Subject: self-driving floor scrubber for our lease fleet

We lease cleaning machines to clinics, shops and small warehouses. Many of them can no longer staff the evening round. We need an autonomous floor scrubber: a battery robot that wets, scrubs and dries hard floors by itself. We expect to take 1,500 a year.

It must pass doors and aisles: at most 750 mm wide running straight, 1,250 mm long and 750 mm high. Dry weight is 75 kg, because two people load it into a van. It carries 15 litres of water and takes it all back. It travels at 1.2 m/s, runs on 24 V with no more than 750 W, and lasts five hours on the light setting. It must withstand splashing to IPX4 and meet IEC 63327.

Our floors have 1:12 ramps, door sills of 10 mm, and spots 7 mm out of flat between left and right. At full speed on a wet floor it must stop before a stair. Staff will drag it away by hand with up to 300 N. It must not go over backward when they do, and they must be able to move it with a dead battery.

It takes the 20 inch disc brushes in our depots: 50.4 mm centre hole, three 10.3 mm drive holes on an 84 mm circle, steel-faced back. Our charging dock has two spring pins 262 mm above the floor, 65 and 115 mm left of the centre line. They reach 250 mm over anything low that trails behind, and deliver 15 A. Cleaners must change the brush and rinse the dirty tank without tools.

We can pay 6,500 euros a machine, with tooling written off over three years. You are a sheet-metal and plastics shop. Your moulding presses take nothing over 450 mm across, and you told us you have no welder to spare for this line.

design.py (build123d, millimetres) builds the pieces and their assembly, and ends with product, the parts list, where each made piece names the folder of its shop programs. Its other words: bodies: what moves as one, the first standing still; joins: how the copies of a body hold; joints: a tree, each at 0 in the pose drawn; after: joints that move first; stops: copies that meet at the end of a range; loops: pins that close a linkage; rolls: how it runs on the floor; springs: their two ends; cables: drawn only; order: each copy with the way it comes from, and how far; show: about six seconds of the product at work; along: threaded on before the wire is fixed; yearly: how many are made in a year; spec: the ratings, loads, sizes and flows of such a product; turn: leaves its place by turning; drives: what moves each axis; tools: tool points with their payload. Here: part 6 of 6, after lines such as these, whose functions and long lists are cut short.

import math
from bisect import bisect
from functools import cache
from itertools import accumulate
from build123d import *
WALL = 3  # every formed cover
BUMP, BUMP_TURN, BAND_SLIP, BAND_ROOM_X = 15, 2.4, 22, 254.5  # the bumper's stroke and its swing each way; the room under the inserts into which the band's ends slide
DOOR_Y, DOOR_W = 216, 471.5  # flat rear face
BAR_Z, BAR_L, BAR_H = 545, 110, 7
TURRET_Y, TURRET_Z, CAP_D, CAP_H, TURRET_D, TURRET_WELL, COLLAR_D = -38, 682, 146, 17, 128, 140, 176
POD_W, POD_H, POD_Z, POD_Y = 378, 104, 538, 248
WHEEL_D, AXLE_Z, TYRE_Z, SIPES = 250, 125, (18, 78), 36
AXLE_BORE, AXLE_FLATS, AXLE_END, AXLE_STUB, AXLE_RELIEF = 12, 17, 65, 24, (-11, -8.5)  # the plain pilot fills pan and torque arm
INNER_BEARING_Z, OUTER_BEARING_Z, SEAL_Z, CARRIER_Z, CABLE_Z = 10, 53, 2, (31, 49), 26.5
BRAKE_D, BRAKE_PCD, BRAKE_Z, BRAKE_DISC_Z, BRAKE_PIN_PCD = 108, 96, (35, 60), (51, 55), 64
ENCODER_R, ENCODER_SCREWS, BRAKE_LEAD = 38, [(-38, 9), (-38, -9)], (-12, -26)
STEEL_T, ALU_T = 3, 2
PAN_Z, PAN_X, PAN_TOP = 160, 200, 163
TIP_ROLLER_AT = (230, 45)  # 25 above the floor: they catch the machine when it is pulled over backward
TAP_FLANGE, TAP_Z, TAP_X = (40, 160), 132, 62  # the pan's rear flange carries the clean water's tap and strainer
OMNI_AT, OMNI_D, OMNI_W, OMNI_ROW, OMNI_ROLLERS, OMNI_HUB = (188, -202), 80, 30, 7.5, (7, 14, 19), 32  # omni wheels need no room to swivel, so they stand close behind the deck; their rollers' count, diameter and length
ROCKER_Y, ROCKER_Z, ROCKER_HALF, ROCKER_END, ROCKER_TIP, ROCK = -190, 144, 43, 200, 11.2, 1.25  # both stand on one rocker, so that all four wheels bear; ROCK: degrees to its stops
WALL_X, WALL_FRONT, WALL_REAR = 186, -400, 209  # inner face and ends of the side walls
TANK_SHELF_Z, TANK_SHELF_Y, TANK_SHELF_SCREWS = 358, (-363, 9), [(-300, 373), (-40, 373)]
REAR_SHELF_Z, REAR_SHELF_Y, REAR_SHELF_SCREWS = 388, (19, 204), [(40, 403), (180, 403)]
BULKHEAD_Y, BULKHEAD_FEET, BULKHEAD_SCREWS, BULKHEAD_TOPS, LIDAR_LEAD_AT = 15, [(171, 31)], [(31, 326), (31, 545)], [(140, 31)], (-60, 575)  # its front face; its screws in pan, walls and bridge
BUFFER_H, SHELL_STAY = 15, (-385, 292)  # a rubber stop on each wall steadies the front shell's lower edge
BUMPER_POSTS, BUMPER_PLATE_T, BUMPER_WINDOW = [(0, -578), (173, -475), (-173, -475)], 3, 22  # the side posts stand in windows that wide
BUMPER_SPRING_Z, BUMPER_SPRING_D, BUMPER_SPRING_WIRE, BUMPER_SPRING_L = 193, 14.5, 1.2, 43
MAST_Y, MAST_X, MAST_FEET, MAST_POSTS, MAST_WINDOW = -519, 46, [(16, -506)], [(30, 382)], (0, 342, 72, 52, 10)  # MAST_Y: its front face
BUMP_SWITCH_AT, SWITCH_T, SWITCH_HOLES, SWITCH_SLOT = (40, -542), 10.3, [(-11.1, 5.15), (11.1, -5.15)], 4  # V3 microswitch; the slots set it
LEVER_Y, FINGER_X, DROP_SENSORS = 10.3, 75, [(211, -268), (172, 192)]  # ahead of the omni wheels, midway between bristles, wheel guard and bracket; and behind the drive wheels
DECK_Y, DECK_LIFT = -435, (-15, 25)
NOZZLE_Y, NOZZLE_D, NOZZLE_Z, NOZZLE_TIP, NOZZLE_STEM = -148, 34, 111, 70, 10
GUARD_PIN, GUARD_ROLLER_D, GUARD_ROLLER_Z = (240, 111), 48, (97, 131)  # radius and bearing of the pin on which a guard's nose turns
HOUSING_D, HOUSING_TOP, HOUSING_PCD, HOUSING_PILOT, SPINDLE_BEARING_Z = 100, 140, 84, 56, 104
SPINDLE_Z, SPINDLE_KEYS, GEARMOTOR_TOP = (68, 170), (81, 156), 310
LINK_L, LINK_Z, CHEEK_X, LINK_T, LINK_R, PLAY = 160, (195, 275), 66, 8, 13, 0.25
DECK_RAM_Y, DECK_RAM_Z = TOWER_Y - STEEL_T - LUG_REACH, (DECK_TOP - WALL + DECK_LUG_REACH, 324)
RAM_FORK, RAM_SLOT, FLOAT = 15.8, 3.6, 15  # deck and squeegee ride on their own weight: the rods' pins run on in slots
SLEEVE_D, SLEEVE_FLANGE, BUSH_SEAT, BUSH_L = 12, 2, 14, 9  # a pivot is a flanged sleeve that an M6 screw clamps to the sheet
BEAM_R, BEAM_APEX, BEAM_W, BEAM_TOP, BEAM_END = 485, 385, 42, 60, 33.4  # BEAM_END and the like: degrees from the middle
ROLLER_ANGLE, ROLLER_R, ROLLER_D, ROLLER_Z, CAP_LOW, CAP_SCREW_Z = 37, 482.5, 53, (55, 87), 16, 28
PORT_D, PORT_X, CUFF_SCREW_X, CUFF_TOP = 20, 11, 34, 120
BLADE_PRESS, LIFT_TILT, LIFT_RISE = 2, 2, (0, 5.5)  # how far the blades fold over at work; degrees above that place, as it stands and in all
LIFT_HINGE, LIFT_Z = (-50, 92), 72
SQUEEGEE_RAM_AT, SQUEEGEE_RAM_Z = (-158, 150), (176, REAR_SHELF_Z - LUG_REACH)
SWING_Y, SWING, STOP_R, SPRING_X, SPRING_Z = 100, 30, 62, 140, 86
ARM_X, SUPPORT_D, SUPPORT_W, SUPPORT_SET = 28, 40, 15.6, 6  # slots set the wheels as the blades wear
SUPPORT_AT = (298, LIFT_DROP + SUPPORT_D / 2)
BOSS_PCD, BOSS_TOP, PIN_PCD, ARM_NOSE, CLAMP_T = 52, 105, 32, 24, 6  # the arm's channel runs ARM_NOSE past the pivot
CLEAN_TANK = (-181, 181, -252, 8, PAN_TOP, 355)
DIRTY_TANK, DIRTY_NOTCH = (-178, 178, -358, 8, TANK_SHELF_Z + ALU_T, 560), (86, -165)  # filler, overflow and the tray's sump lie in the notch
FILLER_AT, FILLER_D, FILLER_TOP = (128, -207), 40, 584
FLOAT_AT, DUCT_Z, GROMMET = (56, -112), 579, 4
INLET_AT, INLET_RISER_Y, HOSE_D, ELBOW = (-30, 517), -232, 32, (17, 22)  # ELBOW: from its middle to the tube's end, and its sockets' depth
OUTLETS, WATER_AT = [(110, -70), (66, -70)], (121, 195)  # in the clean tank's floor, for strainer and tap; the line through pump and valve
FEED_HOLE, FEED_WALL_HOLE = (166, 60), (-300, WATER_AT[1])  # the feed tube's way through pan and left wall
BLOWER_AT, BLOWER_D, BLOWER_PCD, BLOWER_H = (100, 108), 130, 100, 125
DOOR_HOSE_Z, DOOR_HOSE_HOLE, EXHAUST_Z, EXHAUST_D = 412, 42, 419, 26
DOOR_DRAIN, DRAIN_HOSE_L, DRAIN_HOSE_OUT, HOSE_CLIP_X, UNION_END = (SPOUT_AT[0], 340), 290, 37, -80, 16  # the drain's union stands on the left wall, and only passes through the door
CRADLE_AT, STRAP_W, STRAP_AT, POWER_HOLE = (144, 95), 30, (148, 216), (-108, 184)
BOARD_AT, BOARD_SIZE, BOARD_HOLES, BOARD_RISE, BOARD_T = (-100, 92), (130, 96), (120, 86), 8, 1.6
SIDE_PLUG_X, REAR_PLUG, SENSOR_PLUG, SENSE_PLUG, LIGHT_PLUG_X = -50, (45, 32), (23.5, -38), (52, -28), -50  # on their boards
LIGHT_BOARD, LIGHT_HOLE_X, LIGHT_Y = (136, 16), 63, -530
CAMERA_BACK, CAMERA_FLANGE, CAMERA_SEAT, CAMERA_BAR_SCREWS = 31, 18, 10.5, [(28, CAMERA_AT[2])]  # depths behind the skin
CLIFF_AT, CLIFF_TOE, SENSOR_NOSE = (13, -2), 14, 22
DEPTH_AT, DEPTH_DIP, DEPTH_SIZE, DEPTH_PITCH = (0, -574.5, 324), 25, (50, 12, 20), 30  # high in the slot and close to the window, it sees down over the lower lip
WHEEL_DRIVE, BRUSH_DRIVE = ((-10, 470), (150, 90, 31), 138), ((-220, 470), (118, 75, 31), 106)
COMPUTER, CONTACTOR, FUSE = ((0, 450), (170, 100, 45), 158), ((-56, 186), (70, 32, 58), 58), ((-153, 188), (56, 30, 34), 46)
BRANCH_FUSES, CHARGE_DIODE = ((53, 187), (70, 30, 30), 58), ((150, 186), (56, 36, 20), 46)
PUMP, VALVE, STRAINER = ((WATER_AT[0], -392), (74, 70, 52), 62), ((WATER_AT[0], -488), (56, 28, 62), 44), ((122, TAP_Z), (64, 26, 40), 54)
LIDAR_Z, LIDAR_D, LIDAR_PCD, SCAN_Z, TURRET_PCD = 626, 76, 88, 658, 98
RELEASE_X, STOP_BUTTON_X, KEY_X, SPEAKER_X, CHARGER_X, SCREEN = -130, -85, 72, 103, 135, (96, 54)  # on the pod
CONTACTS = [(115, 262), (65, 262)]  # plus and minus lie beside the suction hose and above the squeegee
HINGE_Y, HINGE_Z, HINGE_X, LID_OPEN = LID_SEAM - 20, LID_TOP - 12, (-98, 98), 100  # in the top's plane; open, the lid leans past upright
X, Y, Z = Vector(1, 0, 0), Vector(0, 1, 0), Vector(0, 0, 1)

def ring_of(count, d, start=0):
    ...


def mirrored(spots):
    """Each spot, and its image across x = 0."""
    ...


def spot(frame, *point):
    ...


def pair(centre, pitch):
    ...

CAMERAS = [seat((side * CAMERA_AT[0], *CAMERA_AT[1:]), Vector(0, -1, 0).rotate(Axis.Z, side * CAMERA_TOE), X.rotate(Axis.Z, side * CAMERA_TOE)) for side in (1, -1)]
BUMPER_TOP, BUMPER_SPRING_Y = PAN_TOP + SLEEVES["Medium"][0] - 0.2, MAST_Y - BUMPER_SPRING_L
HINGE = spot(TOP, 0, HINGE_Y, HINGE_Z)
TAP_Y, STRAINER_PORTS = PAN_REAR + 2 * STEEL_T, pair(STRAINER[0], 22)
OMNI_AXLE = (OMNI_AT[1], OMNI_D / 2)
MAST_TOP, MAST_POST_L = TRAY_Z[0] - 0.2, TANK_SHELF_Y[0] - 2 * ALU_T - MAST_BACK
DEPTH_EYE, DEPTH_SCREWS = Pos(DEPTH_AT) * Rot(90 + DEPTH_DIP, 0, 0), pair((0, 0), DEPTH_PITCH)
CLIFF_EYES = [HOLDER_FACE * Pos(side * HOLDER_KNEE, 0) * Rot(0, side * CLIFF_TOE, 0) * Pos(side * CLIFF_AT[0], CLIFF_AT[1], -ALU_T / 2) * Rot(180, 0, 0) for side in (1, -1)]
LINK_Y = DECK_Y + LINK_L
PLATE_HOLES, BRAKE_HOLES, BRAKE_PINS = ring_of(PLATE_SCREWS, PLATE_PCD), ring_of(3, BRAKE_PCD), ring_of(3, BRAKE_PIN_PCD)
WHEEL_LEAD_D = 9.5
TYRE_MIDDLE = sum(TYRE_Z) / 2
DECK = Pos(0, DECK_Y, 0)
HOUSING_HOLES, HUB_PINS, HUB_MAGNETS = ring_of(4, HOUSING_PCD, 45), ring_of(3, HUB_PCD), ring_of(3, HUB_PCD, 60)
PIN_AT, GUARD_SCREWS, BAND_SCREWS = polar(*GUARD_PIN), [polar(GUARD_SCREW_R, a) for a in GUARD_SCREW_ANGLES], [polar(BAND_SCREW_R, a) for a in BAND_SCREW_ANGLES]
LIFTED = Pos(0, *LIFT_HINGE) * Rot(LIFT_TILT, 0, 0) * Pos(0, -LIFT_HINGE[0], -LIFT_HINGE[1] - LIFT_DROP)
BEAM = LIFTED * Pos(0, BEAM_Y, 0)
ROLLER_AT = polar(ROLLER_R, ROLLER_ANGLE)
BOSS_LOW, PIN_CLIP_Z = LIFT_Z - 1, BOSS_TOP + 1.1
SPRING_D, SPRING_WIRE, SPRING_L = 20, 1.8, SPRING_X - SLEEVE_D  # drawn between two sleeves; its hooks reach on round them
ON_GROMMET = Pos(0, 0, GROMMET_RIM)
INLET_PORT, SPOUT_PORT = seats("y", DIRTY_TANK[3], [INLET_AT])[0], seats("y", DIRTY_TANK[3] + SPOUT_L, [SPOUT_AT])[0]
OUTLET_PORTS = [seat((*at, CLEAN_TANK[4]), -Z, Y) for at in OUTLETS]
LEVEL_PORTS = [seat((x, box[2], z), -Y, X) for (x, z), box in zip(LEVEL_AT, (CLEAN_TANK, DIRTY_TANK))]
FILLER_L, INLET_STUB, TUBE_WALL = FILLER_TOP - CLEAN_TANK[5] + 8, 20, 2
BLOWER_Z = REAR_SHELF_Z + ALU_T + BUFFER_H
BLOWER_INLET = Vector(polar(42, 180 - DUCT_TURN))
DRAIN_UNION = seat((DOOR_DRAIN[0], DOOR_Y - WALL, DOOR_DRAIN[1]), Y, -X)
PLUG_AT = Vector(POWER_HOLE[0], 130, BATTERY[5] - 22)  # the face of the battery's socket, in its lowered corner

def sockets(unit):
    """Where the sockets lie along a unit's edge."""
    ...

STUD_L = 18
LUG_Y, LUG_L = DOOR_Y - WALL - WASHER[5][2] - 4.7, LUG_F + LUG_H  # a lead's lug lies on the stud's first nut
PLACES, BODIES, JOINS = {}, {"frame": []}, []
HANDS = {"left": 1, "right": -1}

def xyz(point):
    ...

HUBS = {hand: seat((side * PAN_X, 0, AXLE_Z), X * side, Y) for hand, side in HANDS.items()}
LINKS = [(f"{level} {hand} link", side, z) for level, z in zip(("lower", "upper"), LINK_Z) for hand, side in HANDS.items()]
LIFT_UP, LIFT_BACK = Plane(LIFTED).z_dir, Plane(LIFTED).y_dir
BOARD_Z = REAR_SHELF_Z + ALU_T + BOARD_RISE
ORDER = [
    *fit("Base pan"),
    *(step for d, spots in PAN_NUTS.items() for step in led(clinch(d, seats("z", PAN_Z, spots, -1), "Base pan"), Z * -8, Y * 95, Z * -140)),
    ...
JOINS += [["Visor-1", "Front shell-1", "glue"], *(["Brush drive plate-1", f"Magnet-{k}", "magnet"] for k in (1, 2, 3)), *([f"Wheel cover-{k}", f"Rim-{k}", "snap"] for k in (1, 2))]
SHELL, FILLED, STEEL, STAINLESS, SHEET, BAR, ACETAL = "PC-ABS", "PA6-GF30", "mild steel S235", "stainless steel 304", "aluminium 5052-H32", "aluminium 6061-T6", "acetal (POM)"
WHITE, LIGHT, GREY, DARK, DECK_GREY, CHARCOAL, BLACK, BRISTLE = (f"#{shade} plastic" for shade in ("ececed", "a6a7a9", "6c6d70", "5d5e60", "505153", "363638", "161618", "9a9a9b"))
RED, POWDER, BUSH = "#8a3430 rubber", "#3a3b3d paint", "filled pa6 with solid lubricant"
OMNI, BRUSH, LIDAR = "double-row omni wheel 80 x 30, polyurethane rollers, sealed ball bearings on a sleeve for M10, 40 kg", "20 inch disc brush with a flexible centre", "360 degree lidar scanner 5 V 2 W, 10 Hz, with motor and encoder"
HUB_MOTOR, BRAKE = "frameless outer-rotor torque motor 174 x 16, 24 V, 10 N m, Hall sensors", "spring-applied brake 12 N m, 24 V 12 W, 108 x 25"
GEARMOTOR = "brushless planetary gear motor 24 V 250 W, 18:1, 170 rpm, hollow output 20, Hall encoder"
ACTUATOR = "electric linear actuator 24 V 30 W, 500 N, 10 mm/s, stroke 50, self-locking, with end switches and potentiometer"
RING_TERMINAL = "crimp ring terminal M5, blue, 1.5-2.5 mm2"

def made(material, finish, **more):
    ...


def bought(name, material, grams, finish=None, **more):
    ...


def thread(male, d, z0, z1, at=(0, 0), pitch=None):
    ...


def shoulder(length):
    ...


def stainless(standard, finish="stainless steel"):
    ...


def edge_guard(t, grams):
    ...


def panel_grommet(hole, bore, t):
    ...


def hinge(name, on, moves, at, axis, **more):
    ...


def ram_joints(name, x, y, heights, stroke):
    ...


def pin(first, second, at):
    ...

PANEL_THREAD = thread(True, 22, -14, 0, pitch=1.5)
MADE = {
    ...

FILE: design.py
    "Wheel cover": made(SHELL, "#858688 plastic"),
    "Deck cover": made("ABS", DECK_GREY),
    "Deck plate": made(SHEET, "aluminium"),
    "Deck cheek": made(STEEL, POWDER),
    "Lift link": made(SHEET, "aluminium"),
    "Spindle housing": made(BAR, "aluminium"),
    "Spindle": made(STAINLESS, "stainless steel"),
    "Brush hub": made(BAR, "aluminium"),
    "Left guard": made(SHELL, DECK_GREY),
    "Right guard": made(SHELL, DECK_GREY),
    "Left guard band": made(SHELL, DECK_GREY),
    "Right guard band": made(SHELL, DECK_GREY),
    "Guard pin": made(STAINLESS, "blackened steel"),
    "Guard roller": made(ACETAL, DECK_GREY),
    "Guard plate": made(STAINLESS, "stainless steel"),
    "Left stop plate": made(STEEL, POWDER),
    "Right stop plate": made(STEEL, POWDER),
    "Stop block": made(FILLED, CHARCOAL),
    "Feed nozzle": made("ABS", CHARCOAL),
    "Squeegee beam": made("aluminium 6063-T6", POWDER),
    "Front blade": made("rubber NR", RED),
    "Rear blade": made("rubber NR", RED),
    "Front strap": made(STAINLESS, "#505153 paint"),
    "Rear strap": made(STAINLESS, "#505153 paint"),
    "Left end cap": made(FILLED, CHARCOAL),
    "Right end cap": made(FILLED, CHARCOAL),
    "End flap": made("rubber NR", RED),
    "End roller": made(ACETAL, CHARCOAL),
    "Support wheel": made(ACETAL, CHARCOAL),
    "Hose cuff": made("ABS", CHARCOAL),
    "Follower arm": made(STEEL, POWDER),
    "Clamp plate": made(STEEL, "zinc steel"),
    "Lift frame": made(STEEL, POWDER),
    "Pivot boss": made(BAR, "aluminium"),
    "Pivot pin": made(STAINLESS, "stainless steel"),
    "Centring spring": made(STAINLESS, "stainless steel"),
    "Clean tank": made("HDPE", "#dfe6ea plastic"),
    "Recovery tank": made("HDPE", "#6f7f8c plastic"),
    "Filler tube": made("PVC", LIGHT),
    "Inlet tube": made("PVC", LIGHT),
    "Sieve basket": made("PP", LIGHT),
    "Cover gasket": made("foam", "black rubber"),
    "Tank cover": made("ABS", LIGHT),
    "Drip tray": made("ABS", LIGHT),
    "Tray seal": made("foam", "black rubber"),
    "Overflow tube": made("PVC", LIGHT),
    "Float cage": made("PP", LIGHT),
    "Air outlet": made("PP", LIGHT),
    "Blower jacket": made("foam", CHARCOAL),
    "Charging contact": made("copper", "nickel", threads=[thread(True, 5, -STUD_L, -2)]),
    "Controller board": made("FR4", "green"),
    "Light board": made("FR4", "green"),
}
BOUGHT = {
    "Omni sleeve": bought(OMNI, "stainless steel", 35),
    "Omni wheel": bought(OMNI, "PA6 with polyurethane rollers", 150, "#2a2a2b plastic"),
    "Motor stator": bought(HUB_MOTOR, "electrical steel and copper", 1250, "copper"),
    "Magnet ring": bought(HUB_MOTOR, "steel and neodymium", 510, "nickel"),
    "Brake body": bought(BRAKE, "steel", 950, "zinc steel", threads=[thread(False, 4, BRAKE_Z[0], BRAKE_Z[0] + 9, at) for at in BRAKE_HOLES]),
    "Brake disc": bought(BRAKE, "friction lining on steel", 70, CHARCOAL),
    "Brake screw": bought("hexagon screw with dog point DIN 561 M8x16, A2, with sealing patch", STAINLESS, 9, threads=[thread(True, 8, -12, 0)]),
    "Axle gland": bought("push-in cable seal for a 12 mm bore and a 9.5 mm cable", "rubber EPDM", 2, "black rubber"),
    "O-ring": {"bought": "ORING 176x1.5", "material": "rubber NBR", "finish": "black rubber"},
    "Encoder ring": bought("magnetic pole ring 82 x 70 x 2 for a wheel encoder", "ferrite", 12, BLACK),
    "Encoder head": bought("magnetic encoder read head 5 V, 4096 counts a turn", "PA6", 6, BLACK),
    "Gearmotor": bought(GEARMOTOR, "aluminium and steel", 2600, "black paint", threads=[thread(False, 6, HOUSING_TOP, HOUSING_TOP + 11, at) for at in HOUSING_HOLES]),
    "Gearmotor output": bought(GEARMOTOR, "steel", 170),
    "Actuator case": bought(ACTUATOR, "aluminium and steel", 560, "aluminium"),
    "Actuator rod": bought(ACTUATOR, "stainless steel", 140),
    "Brush block": bought(BRUSH, "PP", 1350, "#2a2a2b plastic"),
    "Brush ring": bought(BRUSH, "rubber EPDM", 120, "black rubber"),
    "Brush drive plate": bought(BRUSH, "PP with a steel face", 230, "zinc steel"),
    "Bristles": bought(BRUSH, "PP bristles", 450, BRISTLE),
    "Guard tuft": bought("bristle tuft, 5 mm shank, set at 19 degrees, 23 mm trim", "PP bristles", 2, BRISTLE),
    "Hand knob": bought("knurled knob 53 with stud M8x12", "PA6 and stainless steel", 48, "#2a2a2b plastic", threads=[thread(True, 8, -12, 0)]),
    "Blower": bought("brushless bypass suction blower 24 V 200 W, 17 kPa, with driver and speed output", "PA6-GF30 and aluminium", 1450, CHARCOAL, threads=[thread(False, 4, 0, 12, at) for at in ring_of(3, BLOWER_PCD, 30)]),
    "Pump": bought("diaphragm pump 24 V 10 W, 0.1 to 0.4 l/min", "PP", 290, CHARCOAL),
    "Water valve": bought("solenoid water valve 2/2, 24 V 5 W, shut at rest", "PA6", 110, CHARCOAL),
    "Strainer": bought("bowl strainer, 80 mesh, with shut-off cock, 13 and 6 mm barbs", "PP", 70, LIGHT),
    "Level switch": bought("push-in float level switch, 16 mm stem", "PP", 14, WHITE),
    "Level sensor": bought("push-in hydrostatic level sensor, 0 to 30 mbar, 3.3 V, 16 mm stem", "PP", 18, BLACK),
    "Tank elbow": bought("push-in tank elbow, 16 mm stem, 13 mm hose", "PP", 9, LIGHT),
    "Drain valve": bought("bulkhead drain tap M20x1.5, 13 mm hose", "PP", 24, CHARCOAL, threads=[thread(True, 20, -14, 0, pitch=1.5)]),
    "Drain hose": bought("stretch drain hose 38 mm, 0.3 to 0.9 m, with screw cap, elbow and sealed union nut M40x1.5", "PVC", 180, CHARCOAL, threads=[thread(False, 40, 6, UNION_END, pitch=1.5)]),
    "Drain union": bought("bulkhead union M40x1.5 with a spigot for 38 mm hose", "PP", 30, CHARCOAL, threads=[thread(True, 40, *ends, pitch=1.5) for ends in ((-14, 0), (4, UNION_END))]),
    "Hose clip": bought("snap-in pipe clip for 38 mm", "PP", 6, BLACK),
    "Filler cap": bought("vented push-on cap for 40 mm tube", "TPE", 9, "#2f6fb0 plastic"),
    "Float ball": bought("hollow float ball 40, weighted to 25 g", "PP", 25, WHITE, rattles=True),
    "Float screen": bought("filter screen of 0.8 mm stainless mesh, a cup 70 x 80 with a sprung rim", STAINLESS, 22, "stainless steel", flexible=True),
    "Cage seal": {"bought": "ORING 30x2.5", "material": "rubber EPDM", "finish": "black rubber"},
    "Inlet elbow": bought("solvent-weld pipe elbow 90 degrees for 32 mm tube", "PVC", 45, LIGHT),
    "Grommet 16": bought("pipe-to-tank seal for 16 mm tube", "rubber EPDM", 3, "black rubber"),
    "Grommet 32": bought("pipe-to-tank seal for 32 mm tube", "rubber EPDM", 7, "black rubber"),
    "Grommet 40": bought("pipe-to-tank seal for 40 mm tube", "rubber EPDM", 9, "black rubber"),
    "Battery": bought("sealed lithium iron phosphate battery 25.6 V 50 Ah with BMS, charge counter on CAN, thermistor and a touch-proof socket", "ABS case", 11500, "#26303a plastic"),
    "Battery plug": bought("two-pole battery plug 75 A with two signal poles, keyed, sealed and touch-proof", "PC", 45, "red plastic"),
    "Foam pad": bought("self-adhesive cellular rubber pad 30 x 30 x 8", "foam", 1.5, "black rubber"),
    "Main fuse": bought("sealed fuse box 32 V: a 60 A main fuse, and behind it 20, 5 and 2 A fuses", "PA6", 85, BLACK),
    "Branch fuses": bought("sealed fuse block 32 V with 40, 20 and 15 A fuses and a minus bar", "PA6", 70, BLACK),
    "Charge diode": bought("potted ideal diode 36 V 20 A, two inputs with keyed plugs", "aluminium", 60, "black paint"),
    "Contactor": bought("sealed two-pole contactor 80 A, 24 V coil", "PA6", 260, BLACK),
    "Wheel drive": bought("potted dual servo motor drive 24 V, 2 x 15 A (30 A peak), brake outputs with a release input, CAN", "aluminium", 430, "black paint"),
    "Brush drive": bought("potted brushless motor drive 24 V 15 A, CAN", "aluminium", 270, "black paint"),
    "Computer": bought("sealed fanless navigation computer, IP65, 12 to 36 V 25 W with radio and inertial unit", "aluminium", 820, "black paint"),
    "Lidar base": bought(LIDAR, "PC", 120, BLACK),
    "Lidar head": bought(LIDAR, "PC", 70, BLACK),
    "Camera": bought("USB camera 5 V with wide-angle lens", "aluminium and glass", 30, "#232427 plastic", threads=[thread(False, 3, -CAMERA_BACK, 7 - CAMERA_BACK, at) for at in pair((0, 0), 20)]),
    "Camera seal": bought("self-adhesive closed-cell foam ring 42 x 30 x 9", "foam", 0.5, "black rubber"),

    "Ledge seal": bought("self-adhesive closed-cell foam strip 5 x 8, cut to length", "foam", 6, "black rubber"),
    "Depth sensor": bought("USB time-of-flight depth camera 5 V 2 W, 100 x 70 degrees, from 0.15 m, 50 x 12 x 20", "aluminium and glass", 25, BLACK, threads=[thread(False, 3, -DEPTH_SIZE[2], 8 - DEPTH_SIZE[2], at) for at in DEPTH_SCREWS]),
    "Drop sensor": bought("laser time-of-flight drop sensor M12x1, 24 V, range 1.5 m, 10 ms", "stainless steel", 25, threads=[thread(True, 12, -SENSOR_NOSE, 0, pitch=1)]),
    "Bumper switch": bought("V3 snap-action switch with a 50 mm lever, 5 A, drawn with its lever held in", "pbt", 7.1, BLACK),
    "Stop button": bought("emergency stop button 22 mm, 40 mm head, twist release, 2 NC", "PA6", 56, "red plastic", threads=[PANEL_THREAD]),
    "Key switch": bought("key switch 22 mm, 2 positions, 1 NO", "PA6", 60, BLACK, threads=[PANEL_THREAD]),
    "Release button": bought("push button 22 mm, momentary, 2 NO", "PA6", 35, "#d8b020 plastic", threads=[PANEL_THREAD]),
    "Charging socket": bought("three-pole charging socket 22 mm, 20 A, with inhibit pole and splash cap", "PA6", 30, BLACK, threads=[PANEL_THREAD]),
    "Ring terminal": bought(RING_TERMINAL, "copper, tinned", 0.76, "tin"),
    "Terminal sleeve": bought(RING_TERMINAL, "pvc", 0.09, "blue plastic"),
    "Display": bought("touch display 4.3 inch, 5 V", "glass", 85, BLACK),
    "Speaker": bought("speaker 28 mm, 8 ohm 2 W", "steel", 9, BLACK),
    "Rubber buffer": bought("rubber buffer mount 15 x 15 M4, stud 10 mm and tapped hole", "rubber", 8, "black rubber", threads=[thread(True, 4, -10, 0), thread(False, 4, BUFFER_H - 4, BUFFER_H)]),
    "Shell stop": bought("rubber bump stop 15 x 15, stud M5 x 8", "rubber", 6, "black rubber", threads=[thread(True, 5, -8, 0)]),
    "Liner post": bought("hexagon standoff M5 x 45, female-female, 8 across flats", "zinc steel", 13, threads=[thread(False, 5, 0, 45)]),
    "Mast post": bought("hexagon standoff M5 x 150, female-female, 8 across flats", "aluminium", 20, threads=[thread(False, 5, 0, MAST_POST_L)]),
    "Shaft seal": bought("rotary shaft seal 25 x 40 x 7, type A, nbr", "rubber", 11.8, "black rubber"),
    "Link bush": bought("flanged plain bush 12 x 14 x 9, flange 20, plastic", BUSH, 0.8, CHARCOAL),
    "Pivot bush": bought("flanged plain bush 16 x 18 x 12, flange 24, plastic", BUSH, 1.2, CHARCOAL),
    "Key 6x6x16": bought("parallel key DIN6885 A 6 x 6 x 16", "stainless steel 316", 4.2),
    "Key 6x6x14": bought("parallel key DIN6885 A 6 x 6 x 14", "stainless steel 316", 3.6),
    "Circlip 16": bought("shaft circlip DIN 471 16 x 1, groove 15.2 x 1.1", "stainless spring steel 301", 0.8),
    "Circlip 20": bought("shaft circlip DIN 471 20 x 1.2, groove 19 x 1.3", "stainless spring steel 301", 1.3),
    "Circlip 22": bought("shaft circlip DIN 471 22 x 1.2, groove 21 x 1.3", "spring steel", 1.5),
    "Bore circlip 47": bought("circlip DIN 472 for a 47 mm bore", "spring steel", 6, flexible=True),
    "Panel nut M12": bought("thin sensor nut M12x1, hexagon 17, 4 thick", "brass", 4, threads=[thread(False, 12, 0, 4, pitch=1)]),
    "Panel nut M20": bought("thin panel nut M20x1.5, hexagon 24, 3 thick", "brass", 5, threads=[thread(False, 20, 0, 3, pitch=1.5)]),
    "Panel nut M22": bought("thin panel nut M22x1.5, hexagon 27, 3 thick", "brass", 6, threads=[thread(False, 22, 0, 3, pitch=1.5)]),
    "Panel nut M40": bought("thin panel nut M40x1.5, hexagon 46, 5 thick", "PA6", 4, BLACK, threads=[thread(False, 40, 0, 5, pitch=1.5)]),
    "Shoulder screw 8x16": shoulder(16),
    "Bearing 6005 inner ring": {"bought": "BEARING 6005"},
    "Bearing 6005 outer ring": {"bought": "BEARING 6005"},
    "Bearing 6004 inner ring": {"bought": "BEARING 6004"},
    "Bearing 6004 outer ring": {"bought": "BEARING 6004"},
    "Bearing 6204 inner ring": {"bought": "BEARING 6204"},
    "Bearing 6204 outer ring": {"bought": "BEARING 6204"},
    "Dowel 10x20": stainless("ISO2338 10x20"),
    "Magnet": {"bought": "MAGNET 15x5"},
    "Axle nut with thread lock": {"bought": "ISO4035 M20x1.5"},
    "Nut M4": stainless("ISO4032 M4"),
    "Brass nut M5": {"bought": "ISO4032 M5", "material": "brass", "finish": "brass"},
    "Lock nut M3": stainless("ISO10511 M3"),
    "Lock nut M5": stainless("ISO7040 M5"),
    "Lock nut M6": stainless("ISO7040 M6"),
    "Lock nut M10": stainless("ISO7040 M10"),
    "Washer M4": stainless("ISO7089 M4"),
    "Washer M5": stainless("ISO7089 M5"),
    "Washer M6": stainless("ISO7089 M6"),
    "Washer M20": stainless("ISO7089 M20"),
    "Disc spring": bought("disc spring DIN 2093 A, 12.5 x 6.2 x 0.7, 660 N", "spring steel 51CrV4", 0.51, "blackened steel", flexible=True),
    "Friction washer": bought("nylon washer 18 x 6.4 x 2", "PA6", 0.5, WHITE),
    "Cable grommet": panel_grommet(25, 19, ALU_T),
    "Pan grommet": panel_grommet(25, 19, STEEL_T),
    "Hose grommet": panel_grommet(DOOR_HOSE_HOLE, HOSE_D + 4, WALL),
    "Exhaust grommet": panel_grommet(EXHAUST_D + 6, EXHAUST_D - 1, WALL),
    "Pan edge guard": edge_guard(STEEL_T, 4),
    "Lower edge guard": edge_guard(ALU_T, 15),
    "Upper edge guard": edge_guard(ALU_T, 7),
    "Mast edge guard": edge_guard(ALU_T, 4),
    "Insert M6": {"bought": "INSERT M6x10"},
    "Board standoff": {"bought": "STANDOFF M3x10"},
    "Clinch nut M4": {"bought": "CLINCH M4"},
    "Clinch nut M5": {"bought": "CLINCH M5"},
    "Clinch nut M6": {"bought": "CLINCH M6"},
    "Cap screw M6x55 with nylon patch": stainless("ISO4762 M6x55"),
    "Tapping screw": {"bought": "TAPPING 2.9x9.5", "finish": "blackened steel"},
    "Boss screw": {"bought": "TAPPING 4.2x16", "material": STAINLESS, "finish": "blackened steel"},
    **{name: stainless("ISO7380 " + name.split()[1], "blackened steel") for name in PLACES if name.startswith("Screw")},
}
SQUEEGEE_LEVEL, SQUEEGEE_UP = (round((SQUEEGEE_RAM_AT[1] - LIFT_HINGE[0]) * math.sin(math.radians(rise - LIFT_TILT)), 1) for rise in LIFT_RISE)
SQUEEGEE_STROKE = [SQUEEGEE_LEVEL - FLOAT / 2, SQUEEGEE_UP]  # at work the pin stands in the middle of its slot, and the blades follow the floor 16 mm up and down


def cable(d, corners, finish="black rubber", end="frame", riding=1):
    """A cable or hose through corners, which it rounds at over three diameters; its last corners ride on the body at its end."""
    points, through = [Vector(c) for c in corners], []
    legs = [(b - a).normalized() for a, b in zip(points, points[1:])]
    for k, point in enumerate(points):
        before, after = legs[max(k - 1, 0)], legs[min(k, len(legs) - 1)]
        reach = 3.1 * d * math.tan(math.radians(before.get_angle(after)) / 2)
        for shift, way in ((-reach, before), (reach, after))[: 1 + (reach > 0.01)]:
            if not through or (point + way * shift - Vector(through[-1][1])).length > 0.5:
                through.append([end if k >= len(points) - riding else "frame", xyz(point + way * shift), xyz(way)])
    return {"d": d, "finish": finish, "through": through}


BOARD_TOP, UNDER_HOOD = BOARD_Z + BOARD_T, BOARD_Z + 28
FUSE_TOP, CONTACTOR_TOP, BRANCH_TOP = (REAR_SHELF_Z + ALU_T + sizes[1][2] for sizes in (FUSE, CONTACTOR, BRANCH_FUSES))
(DIODE_X, DIODE_Y), DIODE_TOP = CHARGE_DIODE[0], REAR_SHELF_Z + ALU_T + CHARGE_DIODE[1][2]
SOCKET_X, COMPUTER_Y = -WALL_X - ALU_T - 14, TANK_SHELF_Y[0] - 2 * ALU_T - 14
POD_BACK, DOOR_GAP = POD_Y - 47, 207.5  # between the rear shelf and the door


def socket(drive, k, below):
    """From underneath into a drive's k-th socket, counted from the rear."""
    (y, z), (_, width, _), _ = drive
    return [(SOCKET_X, y - sockets(drive)[k], below), (SOCKET_X, y - sockets(drive)[k], z - width / 2 - 5)]


def computer(k, up_to):
    x = sockets(COMPUTER)[k]
    return [(x, COMPUTER_Y, COMPUTER[0][1] + COMPUTER[1][1] / 2 + 5), (x, COMPUTER_Y, up_to)]


def sensor_plug(k):
    """Up from the controller's plug for the outlying drop sensors."""
    x, y = BOARD_AT[0] + SENSOR_PLUG[0] + 4.5 * k - 7, BOARD_AT[1] + SENSOR_PLUG[1]
    return [(x, y, BOARD_TOP), (x, y, UNDER_HOOD)]


def harness(k, to=-350):
    """The k-th cable from the controller's side plugs, through the right wall and forward along it."""
    y, x, z = 83 + 4.5 * k, -212 - 5.5 * (k % 3), 380 + 6 * (k // 3)
    return [(BOARD_AT[0] + SIDE_PLUG_X, y, BOARD_TOP), (BOARD_AT[0] + SIDE_PLUG_X, y, UNDER_HOOD + 6), (x, y, UNDER_HOOD + 6), (x, y, z), (x, to, z)]


def bay(k, *corners):
    """Such a cable, on round the wall's front edge into the front bay."""
    run = harness(k)
    return [*run, (-200, -405, run[-1][2]), (-140, -420, run[-1][2]), *corners]


def cliff_lead(k, eye):
    run, behind = bay(13 + k), spot(eye, 0, 0, 75)
    return cable(4, [*sensor_plug(k), (-138, run[1][1], UNDER_HOOD), (*run[2][:2], UNDER_HOOD), Vector(run[3]) - Y * 40, *run[4:], (behind.X / 2, -470, 404), behind, spot(eye, 0, 0, 30)])


def rear_drop_lead(k, x, y):
    """Out by a wall's upper window, down its outside and in by the lower one, clear of the battery's way."""
    side, start = math.copysign(1, x), sensor_plug(2 + k)
    over = [(-20, start[1][1], UNDER_HOOD), (-5, 26, UNDER_HOOD), (177, 26, UNDER_HOOD), (177, 78, 432)] if side > 0 else [(start[1][0], 80, UNDER_HOOD), (-150, 78, 432)]
    return cable(4, [*start, *over, (side * 194, 100 - 22 * (side < 0), 432), (side * 194, 78, 330), (side * 194, 78, 250), (side * 178, 100, 222), (x + side * 4, y - 20, 222), (x, y, 222), (x, y, PAN_TOP + 30)])


def sense_plug(k):
    """Up from the controller's plug for charger, battery and blower, and out from under the hood."""
    x, y = BOARD_AT[0] + SENSE_PLUG[0] + 4.5 * k - 4.5, BOARD_AT[1] + SENSE_PLUG[1]
    return [(x, y, BOARD_TOP), (x, y, UNDER_HOOD), (x + 14, 100, UNDER_HOOD), (x + 14, 158, UNDER_HOOD)]


def rear_plug(x, z, *corners):
    y = BOARD_AT[1] + REAR_PLUG[1]
    return [(x, y, BOARD_TOP), (x, y, UNDER_HOOD), (x, 158, UNDER_HOOD), (x, 158, z), *corners]


def switched(x, z, y, *corners):
    """From a branch fuse through the right wall."""
    return [(x, 182, BRANCH_TOP), (x, 182, z), (-20, 180, z), (-150, y, z), *corners]


def from_battery(x, z):
    """From the battery's plug up through the rear shelf."""
    return [(x, PLUG_AT.Y + 32, PLUG_AT.Z), (x, POWER_HOLE[1], PLUG_AT.Z), (x, POWER_HOLE[1], z)]


def from_diode(dx, z, *corners):
    """From the charge diode along the rear shell, high above the battery."""
    return [(DIODE_X + dx, DIODE_Y + 10, DIODE_TOP), (DIODE_X + dx, DIODE_Y + 10, z), *corners]


def contact_lead(k, at):
    """Up the door, and in a loop to the diode: the door comes away 150 mm before its plug is pulled."""
    lug, x = (at[0], LUG_Y - 2), 127 - 5 * k
    return [(*lug, at[1] + LUG_L), (*lug, at[1] + 45), (x, DOOR_GAP, 375), (x, DOOR_GAP, 410), (x, 199, 440), (x, 196, 485 - 5 * k), (DIODE_X + 12 - 6 * k, DIODE_Y - 4, 485 - 5 * k), (DIODE_X + 12 - 6 * k, DIODE_Y - 4, DIODE_TOP)]


def round_the_wall(k, x, *corners):
    """From the computer along the outside of the right wall, and in by its upper window."""
    return [*computer(k, 522), (x, COMPUTER_Y, 522), *corners]


def hub_leads(hub):
    """The cores of a wheel's lead, from the gland on: three phases of 1.5 mm2, and the leads of Hall sensors, encoder and brake."""
    phases = [(2.8, (x, y), dz, [(26, y, CABLE_Z + dz), (50, 8 * y, 27), (66, 8 * y, 27)]) for x, y, dz in ((3, -1.5, -0.9), (3, 1.5, -0.9), (0.4, 0, 1.7))]
    thin = [
        (2.5, (-2.4, 1.4), -0.9, [(-22, 1.5, CABLE_Z - 0.9), (-28, 22, 27), (-54, 38, 28)]),
        (2.5, (-1.2, 0), 1.7, [(-33.5, 0, CABLE_Z + 1)]),
        (2.5, (-2.4, -1.4), -0.9, [(-26, -1.5, CABLE_Z - 0.9), (-26, -20, 25.5), (*BRAKE_LEAD, 25.5), (*BRAKE_LEAD, BRAKE_Z[0])]),
    ]
    return [cable(d, [spot(hub, *p) for p in [(*at, 10 - AXLE_STUB), (*at, CABLE_Z + dz), *end]]) for d, at, dz, end in phases + thin]


def camera_lead(frame, k):
    return cable(4, [*computer(k, 540), spot(frame, 0, 0, -90), spot(frame, 0, 0, -CAMERA_BACK)])


def from_elbow(port, x, y):
    """A hose from under the clean tank to the pan's rear flange."""
    start = spot(port * ON_GROMMET, 26, 0, 21)
    return cable(17, [start, start + Y * 60, (x, 100, TAP_Z), (x, y, TAP_Z)], TUBE)


GLAND_END, HOSE, TUBE, WATER = PAN_X - AXLE_STUB + 10, "#303132 plastic", "#cfd6da plastic", WATER_AT[1]
DUCT_ENDS = [Vector(*FLOAT_AT, DUCT_Z) - BLOWER_INLET, Vector(*BLOWER_AT, DUCT_Z) + BLOWER_INLET]
# Rails
#   battery 25.6 V, through its plug to the fuse box 150 mm on. 60 A: the contactor's inputs. Behind that fuse, 5 A: the controller; 2 A: the release button; 20 A: the charge diode,
#     which takes 15 A from the rear contacts or from the pod's socket for a cable charger, and keeps both dead
#   switched 24 V behind the contactor, 45 A: wheel drive (2 x 15 A, 30 A peak; 40 A fuse), brush drive (15 A; 20 A fuse), blower (9 A; 15 A fuse)
#   24 V from the controller's power switch, which the key turns on, and the controller holds until the computer has shut down: computer (1 A), six drop sensors, light board
#   24 V through key switch and stop button: contactor coil, actuators (the squeegee's 2 A; the deck's is held to 0.6 A, 55 N over the deck's weight, so that it can't crush a finger), pump, valve
#   5 V, 10 mA from a regulator on the controller: the driver of the gates that switch pump, valve, light and contactor
#   3.3 V, 1 A from the controller's converter: its logic, the potentiometers, level sensor, level and bumper switches; 5 V from the computer's USB: cameras, depth camera, lidar, display
# Each wheel's motor, encoder and brake hang on the wheel drive by one lead with a keyed plug, and the brush motor and its Hall encoder on the brush drive.
# A charger's plug joins the socket's inhibit pole to minus, which holds the contactor off whatever the program does; the controller reads that pole, and the contacts' voltage, which tells that the robot has docked.
# A rise of the blower's speed tells that the float has shut or the hose is blocked; like the level switch, it stops pump and blower.
# Both drives, the computer, the controller and the battery, which reports its charge, share a CAN bus. The stop button drops the contactor, so the brakes close and the valve shuts; the computer stays on. With the key off nothing draws current.
# While the release button is held, its two contacts lead plus and minus past the contactor, and open both brakes from the battery, whatever key and stop button say. The speaker and the display tell when the clean tank is full.
# The deck leads the bumper. The depth camera sees the floor from 250 mm ahead of it, and what is 100 high from 140 mm, over the deck's whole width; the lidar watches the flanks, and the inertial unit and the wheels' currents tell of a knock.
CABLES = [
    # battery, fuses, contactor and drives
    cable(7, [*from_battery(-113, 450), (-160, 180, 450), (-160, 180, FUSE_TOP)], "red rubber"),
    cable(7, [(-143, 194, FUSE_TOP), (-143, 194, 475), (-74, 194, 475), (-74, 194, CONTACTOR_TOP)], "red rubber"),
    cable(7, [*from_battery(-103, 485), (-56, 194, 485), (-56, 194, CONTACTOR_TOP)]),
    cable(10, [(-62, 178, CONTACTOR_TOP), (-62, 178, 486), (38, 194, 486), (38, 194, BRANCH_TOP)]),
    cable(10, switched(42, 500, 112, (SOCKET_X, 110, 500), (SOCKET_X, 110, 385), *socket(WHEEL_DRIVE, 0, 385))),
    cable(8, switched(54, 512, 135, (SOCKET_X, 130, 512), (SOCKET_X, 130, 360), *socket(BRUSH_DRIVE, 0, 360))),
    cable(6, [(66, 188, BRANCH_TOP), (66, 188, 570), (70, 140, 570), (70, 140, BLOWER_Z + BLOWER_H + 2)]),
    cable(5, rear_plug(-64, 470, (-44, 194, 470), (-44, 194, CONTACTOR_TOP))),  # coil and minus
    cable(4, rear_plug(-60, 495, (-142, 178, 495), (-142, 178, FUSE_TOP)), "red rubber"),
    # brake release
    cable(4, [(-166, 188, FUSE_TOP), (-166, 188, 510), (RELEASE_X - 3, 175, POD_Z), (RELEASE_X - 3, POD_BACK, POD_Z)], "red rubber"),
    cable(4, [(-54, 188, CONTACTOR_TOP), (-54, 188, 520), (RELEASE_X, 170, POD_Z - 6), (RELEASE_X, POD_BACK, POD_Z - 6)]),  # minus, from the contactor's battery side
    cable(4, [(RELEASE_X + 3, POD_BACK, POD_Z), (RELEASE_X + 3, 160, POD_Z), (-160, 148, 490), (-195, 148, 490), (-195, 148, 345), *socket(WHEEL_DRIVE, 3, 345)]),
    # charging
    cable(4, from_diode(2, 499, (-154, 196, 499), (-154, 196, FUSE_TOP)), "red rubber"),
    cable(4, from_diode(7, 504, (-28, 196, 504), (-38, 176, 472), (-38, 176, CONTACTOR_TOP))),
    *(cable(4, contact_lead(k, at), finish) for k, (at, finish) in enumerate(zip(CONTACTS, ("red rubber", "black rubber")))),
    cable(6, [(CHARGER_X, POD_BACK, POD_Z), (CHARGER_X, 180, POD_Z), (DIODE_X - 4, DIODE_Y - 12, 470), (DIODE_X - 4, DIODE_Y - 12, DIODE_TOP)]),
    cable(3, from_diode(12, 509, (-20, 196, 509), (-34, 158, 524), *sense_plug(1)[::-1])),  # the socket's inhibit pole, and the contacts' voltage
    cable(3, [*sense_plug(0), (-38.5, 158, 458), (-108, 166, 458), (-108, 190, 445), (-108, 190, PLUG_AT.Z + 5), (-108, PLUG_AT.Y + 32, PLUG_AT.Z + 5)]),  # the battery's CAN
    # wheels and brush
    cable(WHEEL_LEAD_D, [*socket(WHEEL_DRIVE, 1, 300)[::-1], (-149, 61, 245), (-149, 61, AXLE_Z), (-85, 61, AXLE_Z), (-85, 0, AXLE_Z), (-GLAND_END, 0, AXLE_Z)]),
    cable(WHEEL_LEAD_D, [*socket(WHEEL_DRIVE, 2, 290)[::-1], (-202, 40, 250), (-165, 61, 215), (-165, 61, 114), (50, 61, 114), (120, 0, 114), (150, 0, AXLE_Z), (GLAND_END, 0, AXLE_Z)]),
    *(lead for hub in HUBS.values() for lead in hub_leads(hub)),
    cable(8, [*socket(BRUSH_DRIVE, 3, 345)[::-1], (SOCKET_X, -420, 345), (-110, -450, 345), (-70, -450, 420), (0, DECK_Y, 420), (0, DECK_Y, GEARMOTOR_TOP)], end="deck", riding=2),
    # controller
    cable(4, [*harness(11, 0), *socket(WHEEL_DRIVE, 4, 400)]),
    cable(4, [*socket(WHEEL_DRIVE, 5, 400)[::-1], *socket(BRUSH_DRIVE, 1, 400)]),
    cable(5, bay(10, (-100, -395, 540), *computer(2, 540)[::-1])),
    cable(5, bay(0, (-90, -345, 340), (0, DECK_RAM_Y - 42, 340), (0, DECK_RAM_Y - 42, DECK_RAM_Z[1] - 27)), end="deck actuator"),
    cable(5, [*harness(12)[:3], (-212, 90, 280), (SQUEEGEE_RAM_AT[0], 90, 280), (SQUEEGEE_RAM_AT[0], SQUEEGEE_RAM_AT[1] - 15, 280)], end="squeegee actuator"),
    cable(4, bay(1, (-100, -385, 370), (*PUMP[0], 370), (*PUMP[0], PAN_TOP + PUMP[1][2]))),
    cable(4, bay(2, (-100, -488, 370), (*VALVE[0], 370), (*VALVE[0], PAN_TOP + VALVE[1][2]))),
    *(cable(3, bay(k, (-100, -490, 392), (1.5 * x, -490, 392), (1.5 * x, y, 260), (x, y, 220), (x, y, PAN_TOP + SWITCH_T))) for k, (x, y) in zip((3, 4), mirrored([BUMP_SWITCH_AT]))),
    cable(4, [*harness(5, DROP_SENSORS[0][1]), (-DROP_SENSORS[0][0], DROP_SENSORS[0][1], 240), (-DROP_SENSORS[0][0], DROP_SENSORS[0][1], PAN_TOP + 30)]),
    cable(4, bay(6, (-100, -378, 392), (140, -378, 392), (175, -410, 392), (214, -390, 392), (*DROP_SENSORS[0], 300), (*DROP_SENSORS[0], PAN_TOP + 30))),
    *(cliff_lead(k, eye) for k, eye in enumerate(CLIFF_EYES)),
    *(rear_drop_lead(k, *at) for k, at in enumerate(mirrored(DROP_SENSORS[1:]))),
    *(cable(3, bay(k, spot(port, 0, 0, 60), spot(port * ON_GROMMET, 0, 0, out))) for k, port, out in zip((7, 8), LEVEL_PORTS, (24, 4))),
    cable(3, bay(9, (LIGHT_PLUG_X, -480, BAR_Z), (LIGHT_PLUG_X, LIGHT_Y + BOARD_T, BAR_Z))),
    cable(4, rear_plug(-56, POD_Z, (STOP_BUTTON_X, 170, POD_Z), (STOP_BUTTON_X, POD_BACK, POD_Z))),
    cable(4, rear_plug(-50, 555, (KEY_X, 175, 555), (KEY_X, 188, POD_Z), (KEY_X, POD_BACK, POD_Z))),
    cable(3, [*sense_plug(2), (-29.5, 158, 550), (40, 160, 550), (60, 140, 550), (60, 140, BLOWER_Z + BLOWER_H + 2)]),  # the blower's speed, set and read back
    # computer
    camera_lead(CAMERAS[0], 5),
    camera_lead(CAMERAS[1], 3),
    cable(4, [*computer(4, 530), (12, -490, 530), (12, -490, 354), spot(DEPTH_EYE, 0, 0, -65), spot(DEPTH_EYE, 0, 0, -DEPTH_SIZE[2] - ALU_T)]),
    cable(4, round_the_wall(0, -193, (-193, 90, 522), (-120, 90, 522), (LIDAR_LEAD_AT[0], 45, LIDAR_LEAD_AT[1]), (LIDAR_LEAD_AT[0], -5, LIDAR_LEAD_AT[1]), (0, TURRET_Y, LIDAR_LEAD_AT[1]), (0, TURRET_Y, LIDAR_Z))),
    cable(4, round_the_wall(1, -198, (-198, 146, 522), (-120, 146, 522), (-20, 180, POD_Z), (-20, POD_Y - WALL - 12, POD_Z))),
    cable(3, [(30, POD_Y - WALL - 12, POD_Z), (30, 215, POD_Z), (60, 215, POD_Z + 22), (SPEAKER_X, 215, POD_Z + 22), (SPEAKER_X, 215, POD_Z), (SPEAKER_X, POD_Y - WALL - 8, POD_Z)]),
    # hoses: suction, blower, drain, clean water. Each is pushed over its spigot and clipped, and drawn only up to it
    cable(36, [(INLET_AT[0], DIRTY_TANK[3] + INLET_STUB, INLET_AT[1]), (INLET_AT[0], 90, INLET_AT[1]), (0, 157, DOOR_HOSE_Z), (0, spot(LIFTED, 0, BEAM_APEX, DOOR_HOSE_Z).Y, DOOR_HOSE_Z), spot(LIFTED, 0, BEAM_APEX, CUFF_TOP)], HOSE, "squeegee"),
    cable(36, DUCT_ENDS, HOSE),
    cable(44, [SPOUT_PORT.position, SPOUT_PORT.position + Y * 38, (DOOR_DRAIN[0], DOOR_Y - 71, DOOR_DRAIN[1]), spot(DRAIN_UNION, 0, 0, -30)], HOSE),
    from_elbow(OUTLET_PORTS[0], STRAINER_PORTS[0][0], TAP_Y - 22),
    from_elbow(OUTLET_PORTS[1], TAP_X, TAP_Y - 30),
    cable(9, [(STRAINER_PORTS[1][0], TAP_Y - 22, TAP_Z), (STRAINER_PORTS[1][0], 160, TAP_Z), (FEED_HOLE[0], 110, TAP_Z), (*FEED_HOLE, TAP_Z), (*FEED_HOLE, 235), (203, 0, 235), (203, -200, 235),
              (203, *FEED_WALL_HOLE), (PUMP[0][0], *FEED_WALL_HOLE), (PUMP[0][0], PUMP[0][1] + 47, WATER)], TUBE),
    cable(9, [(PUMP[0][0], PUMP[0][1] - 47, WATER), (VALVE[0][0], VALVE[0][1] + 26, WATER)], TUBE),
    cable(9, [(VALVE[0][0], VALVE[0][1] - 26, WATER), *((x, y, WATER) for x, y in ((VALVE[0][0], -545), (62, -545), (62, -484))), (62, -484, NOZZLE_Z), (0, -526, NOZZLE_Z), (0, DECK_Y + NOZZLE_Y + 28, NOZZLE_Z)], TUBE, "deck", 3),
]

product = {
    "name": "Autonomous floor scrubber robot",
    "yearly": 1500,
    "pieces": {**{name: {"folder": name.lower().replace(" ", "_"), **entry} for name, entry in MADE.items()}, **BOUGHT},
    "bodies": BODIES,
    "joins": JOINS,
    "joints": [
        *(hinge(f"{hand} wheel", "frame", f"{hand} wheel", spot(hub, 0, 0, TYRE_MIDDLE), X) for hand, hub in HUBS.items()),
        hinge("rocker", "frame", "rocker", (0, ROCKER_Y, ROCKER_Z), Y, range=[-ROCK, ROCK], holds_by="load"),  # the floor sets it
        *(hinge(f"{hand} omni wheel", "rocker", f"{hand} omni wheel", (side * OMNI_AT[0], *OMNI_AXLE), X) for hand, side in HANDS.items()),
        *(hinge(f"{hand} tip roller", "frame", f"{hand} tip roller", (side * (PAN_X - STEEL_T - 8), *TIP_ROLLER_AT), X) for hand, side in HANDS.items()),
        {"name": "bumper", "type": "turn-slide", "on": "frame", "moves": "bumper", "at": [*BUMPER_POSTS[0], PAN_TOP + 8], "axis": [0, 1, 0], "about": [0, 0, 1],
         "range": {"slide": [0, BUMP], "turn": [-BUMP_TURN, BUMP_TURN]}, "after": {"bumper.slide": BUMP / 2}},
        *ram_joints("deck", 0, DECK_RAM_Y, DECK_RAM_Z, list(DECK_LIFT)),
        *(hinge(name, "frame", name, (side * (CHEEK_X + 5), LINK_Y, z), -X) for name, side, z in LINKS),
        hinge("deck pivot", LINKS[0][0], "deck", (CHEEK_X + 5, DECK_Y, LINK_Z[0]), X),
        *(hinge(f"{hand} guard roller", "deck", f"{hand} guard roller", spot(DECK, side * PIN_AT[0], PIN_AT[1], sum(GUARD_ROLLER_Z) / 2), Z) for hand, side in HANDS.items()),
        hinge("brush", "deck", "brush", (0, DECK_Y, SPINDLE_BEARING_Z + 14), Z),
        *ram_joints("squeegee", *SQUEEGEE_RAM_AT, SQUEEGEE_RAM_Z, SQUEEGEE_STROKE),
        hinge("lift frame", "frame", "lift frame", (0, *LIFT_HINGE), X),
        hinge("squeegee swing", "lift frame", "squeegee", spot(LIFTED, 0, SWING_Y, (BOSS_LOW + BOSS_TOP) / 2), LIFT_UP, range=[-SWING, SWING]),
        *(hinge(f"{hand} support wheel", "squeegee", f"{hand} support wheel", spot(LIFTED, side * (ARM_X + 8), *SUPPORT_AT), X) for hand, side in HANDS.items()),
        *(hinge(f"{hand} roller", "squeegee", f"{hand} roller", spot(BEAM, side * ROLLER_AT[0], ROLLER_AT[1], ROLLER_Z[0] + 8), LIFT_UP) for hand, side in HANDS.items()),
        hinge("lidar", "frame", "lidar head", (0, TURRET_Y, SCAN_Z - 5), Z),
        hinge("lid", "frame", "lid", HINGE, -X, range=[0, LID_OPEN], holds_by=["Friction washer-1", "Hinge lug-1"]),  # both hinges hold alike
    ],
    "loops": [
        *(pin(name, "deck", (side * (CHEEK_X + 5), DECK_Y, z)) for name, side, z in LINKS[1:]),
        # Deck and lift frame hang on these pins by the upper ends of their slots; once they stand on the floor, the pins run on down the slots
        pin("deck actuator rod", "deck", (0, DECK_RAM_Y, DECK_RAM_Z[0])),
        pin("squeegee actuator rod", "lift frame", (*SQUEEGEE_RAM_AT, SQUEEGEE_RAM_Z[0])),
    ],
    "stops": [
        *({"joint": "squeegee swing", "at": end, "between": ["Long sleeve-1", "Lift frame-1"]} for end in (-SWING, SWING)),
        *({"joint": "rocker", "at": end, "between": [f"{hand.title()} wheel bracket-1", "Base pan-1"]} for hand, end in zip(HANDS, (-ROCK, ROCK))),
        *({"joint": "bumper.slide", "at": end, "between": ["Bumper carrier-1", "Wide sleeve-1"]} for end in (0, BUMP)),
        {"joint": "lid", "at": 0, "between": ["Lid-1", "Front shell-1"]},
        {"joint": "lid", "at": LID_OPEN, "between": ["Hinge lug-1", "Hinge bracket-1"]},
        {"joint": "deck lift", "at": DECK_LIFT[1], "between": ["Stop block-1", "Base pan-1"]},
    ],

    "springs": [
        *({"copy": f"Centring spring-{k}", "from": ["squeegee", xyz(spot(LIFTED, side * SLEEVE_D / 2, SWING_Y + STOP_R, SPRING_Z))], "to": ["lift frame", xyz(spot(LIFTED, side * (SLEEVE_D / 2 + SPRING_L), SWING_Y + STOP_R, SPRING_Z))]}
          for k, side in ((1, 1), (2, -1))),
        {"copy": "Bumper spring-1", "from": ["frame", [0, MAST_Y, BUMPER_SPRING_Z]], "to": ["bumper", [0, BUMPER_SPRING_Y, BUMPER_SPRING_Z]]},
    ],
    "drives": [
        *({"joint": f"{hand} wheel", "by": [f"Motor stator-{k}", f"Magnet ring-{k}"], "rated": 10, "peak": 25, "speed": 552, "brake": True} for k, hand in enumerate(HANDS, 1)),
        {"joint": "brush", "by": ["Gearmotor-1", "Gearmotor output-1"], "rated": 12, "peak": 24, "speed": 1020},
        *({"joint": f"{name} lift", "by": [f"Actuator case-{k}", f"Actuator rod-{k}"], "rated": 500, "peak": 750, "speed": 10, "brake": True} for k, name in ((1, "squeegee"), (2, "deck"))),
        {"joint": "lidar", "by": ["Lidar base-1", "Lidar head-1"], "rated": 0.005, "peak": 0.01, "speed": 3600},
    ],
    # The payload is the water, which ends up in the recovery tank
    "tools": [{"on": "Clean tank-1", "at": [(CLEAN_TANK[k] + CLEAN_TANK[k + 1]) / 2 for k in (0, 2, 4)], "payload_kg": 15}],
    "rolls": {"along": [0, -1, 0], "wheels": [[f"{hand} {joint}", f"{tyre}-{k}"] for joint, tyre in (("wheel", "Tyre"), ("omni wheel", "Omni wheel")) for k, hand in enumerate(HANDS, 1)]},
    "cables": CABLES,
    "order": ORDER,
    "show": [
        {"move": {"deck lift": DECK_LIFT[1], "squeegee lift": SQUEEGEE_UP, "lidar": 720}, "light": True, "seconds": 1},
        {"move": {"deck lift": 0, "squeegee lift": SQUEEGEE_LEVEL + BLADE_PRESS / 2, "brush": 360, "lidar": 1440}, "seconds": 1},
        {"move": {"roll": 500, "brush": 1800, "lidar": 2880}, "seconds": 2, "steady": True},
        {"move": {"roll": 700, "brush": 2520, "lidar": 3600, "squeegee swing": 20}, "seconds": 1},
        {"move": {"squeegee swing": 0, "squeegee lift": 0, "lid": 70}, "seconds": 1},
        {"move": {"lid": 0}, "seconds": 0.8},
    ],
    "spec": {
        "grams": 75000, "volts": 24, "watts": 750, "ip": 4, "run_hours": 5,
        "loads": [{"on": "Handle-1", "newtons": 300, "way": [0, 1, 0]}],
        "flows": [
            {"of": "water", "in": [*FILLER_AT, FILLER_TOP - 5], "out": xyz(spot(OUTLET_PORTS[0] * ON_GROMMET, 22, 0, 21)), "bore": 6},
            {"of": "water", "in": xyz(spot(INLET_PORT, 0, 0, INLET_STUB - 5)), "out": xyz(spot(SPOUT_PORT, 0, 0, -4)), "bore": 8},
            {"of": "air", "in": xyz(spot(INLET_PORT, 0, 0, INLET_STUB - 5)), "out": xyz(DUCT_ENDS[0] + BLOWER_INLET / 10), "bore": 8},
        ],
    },
}
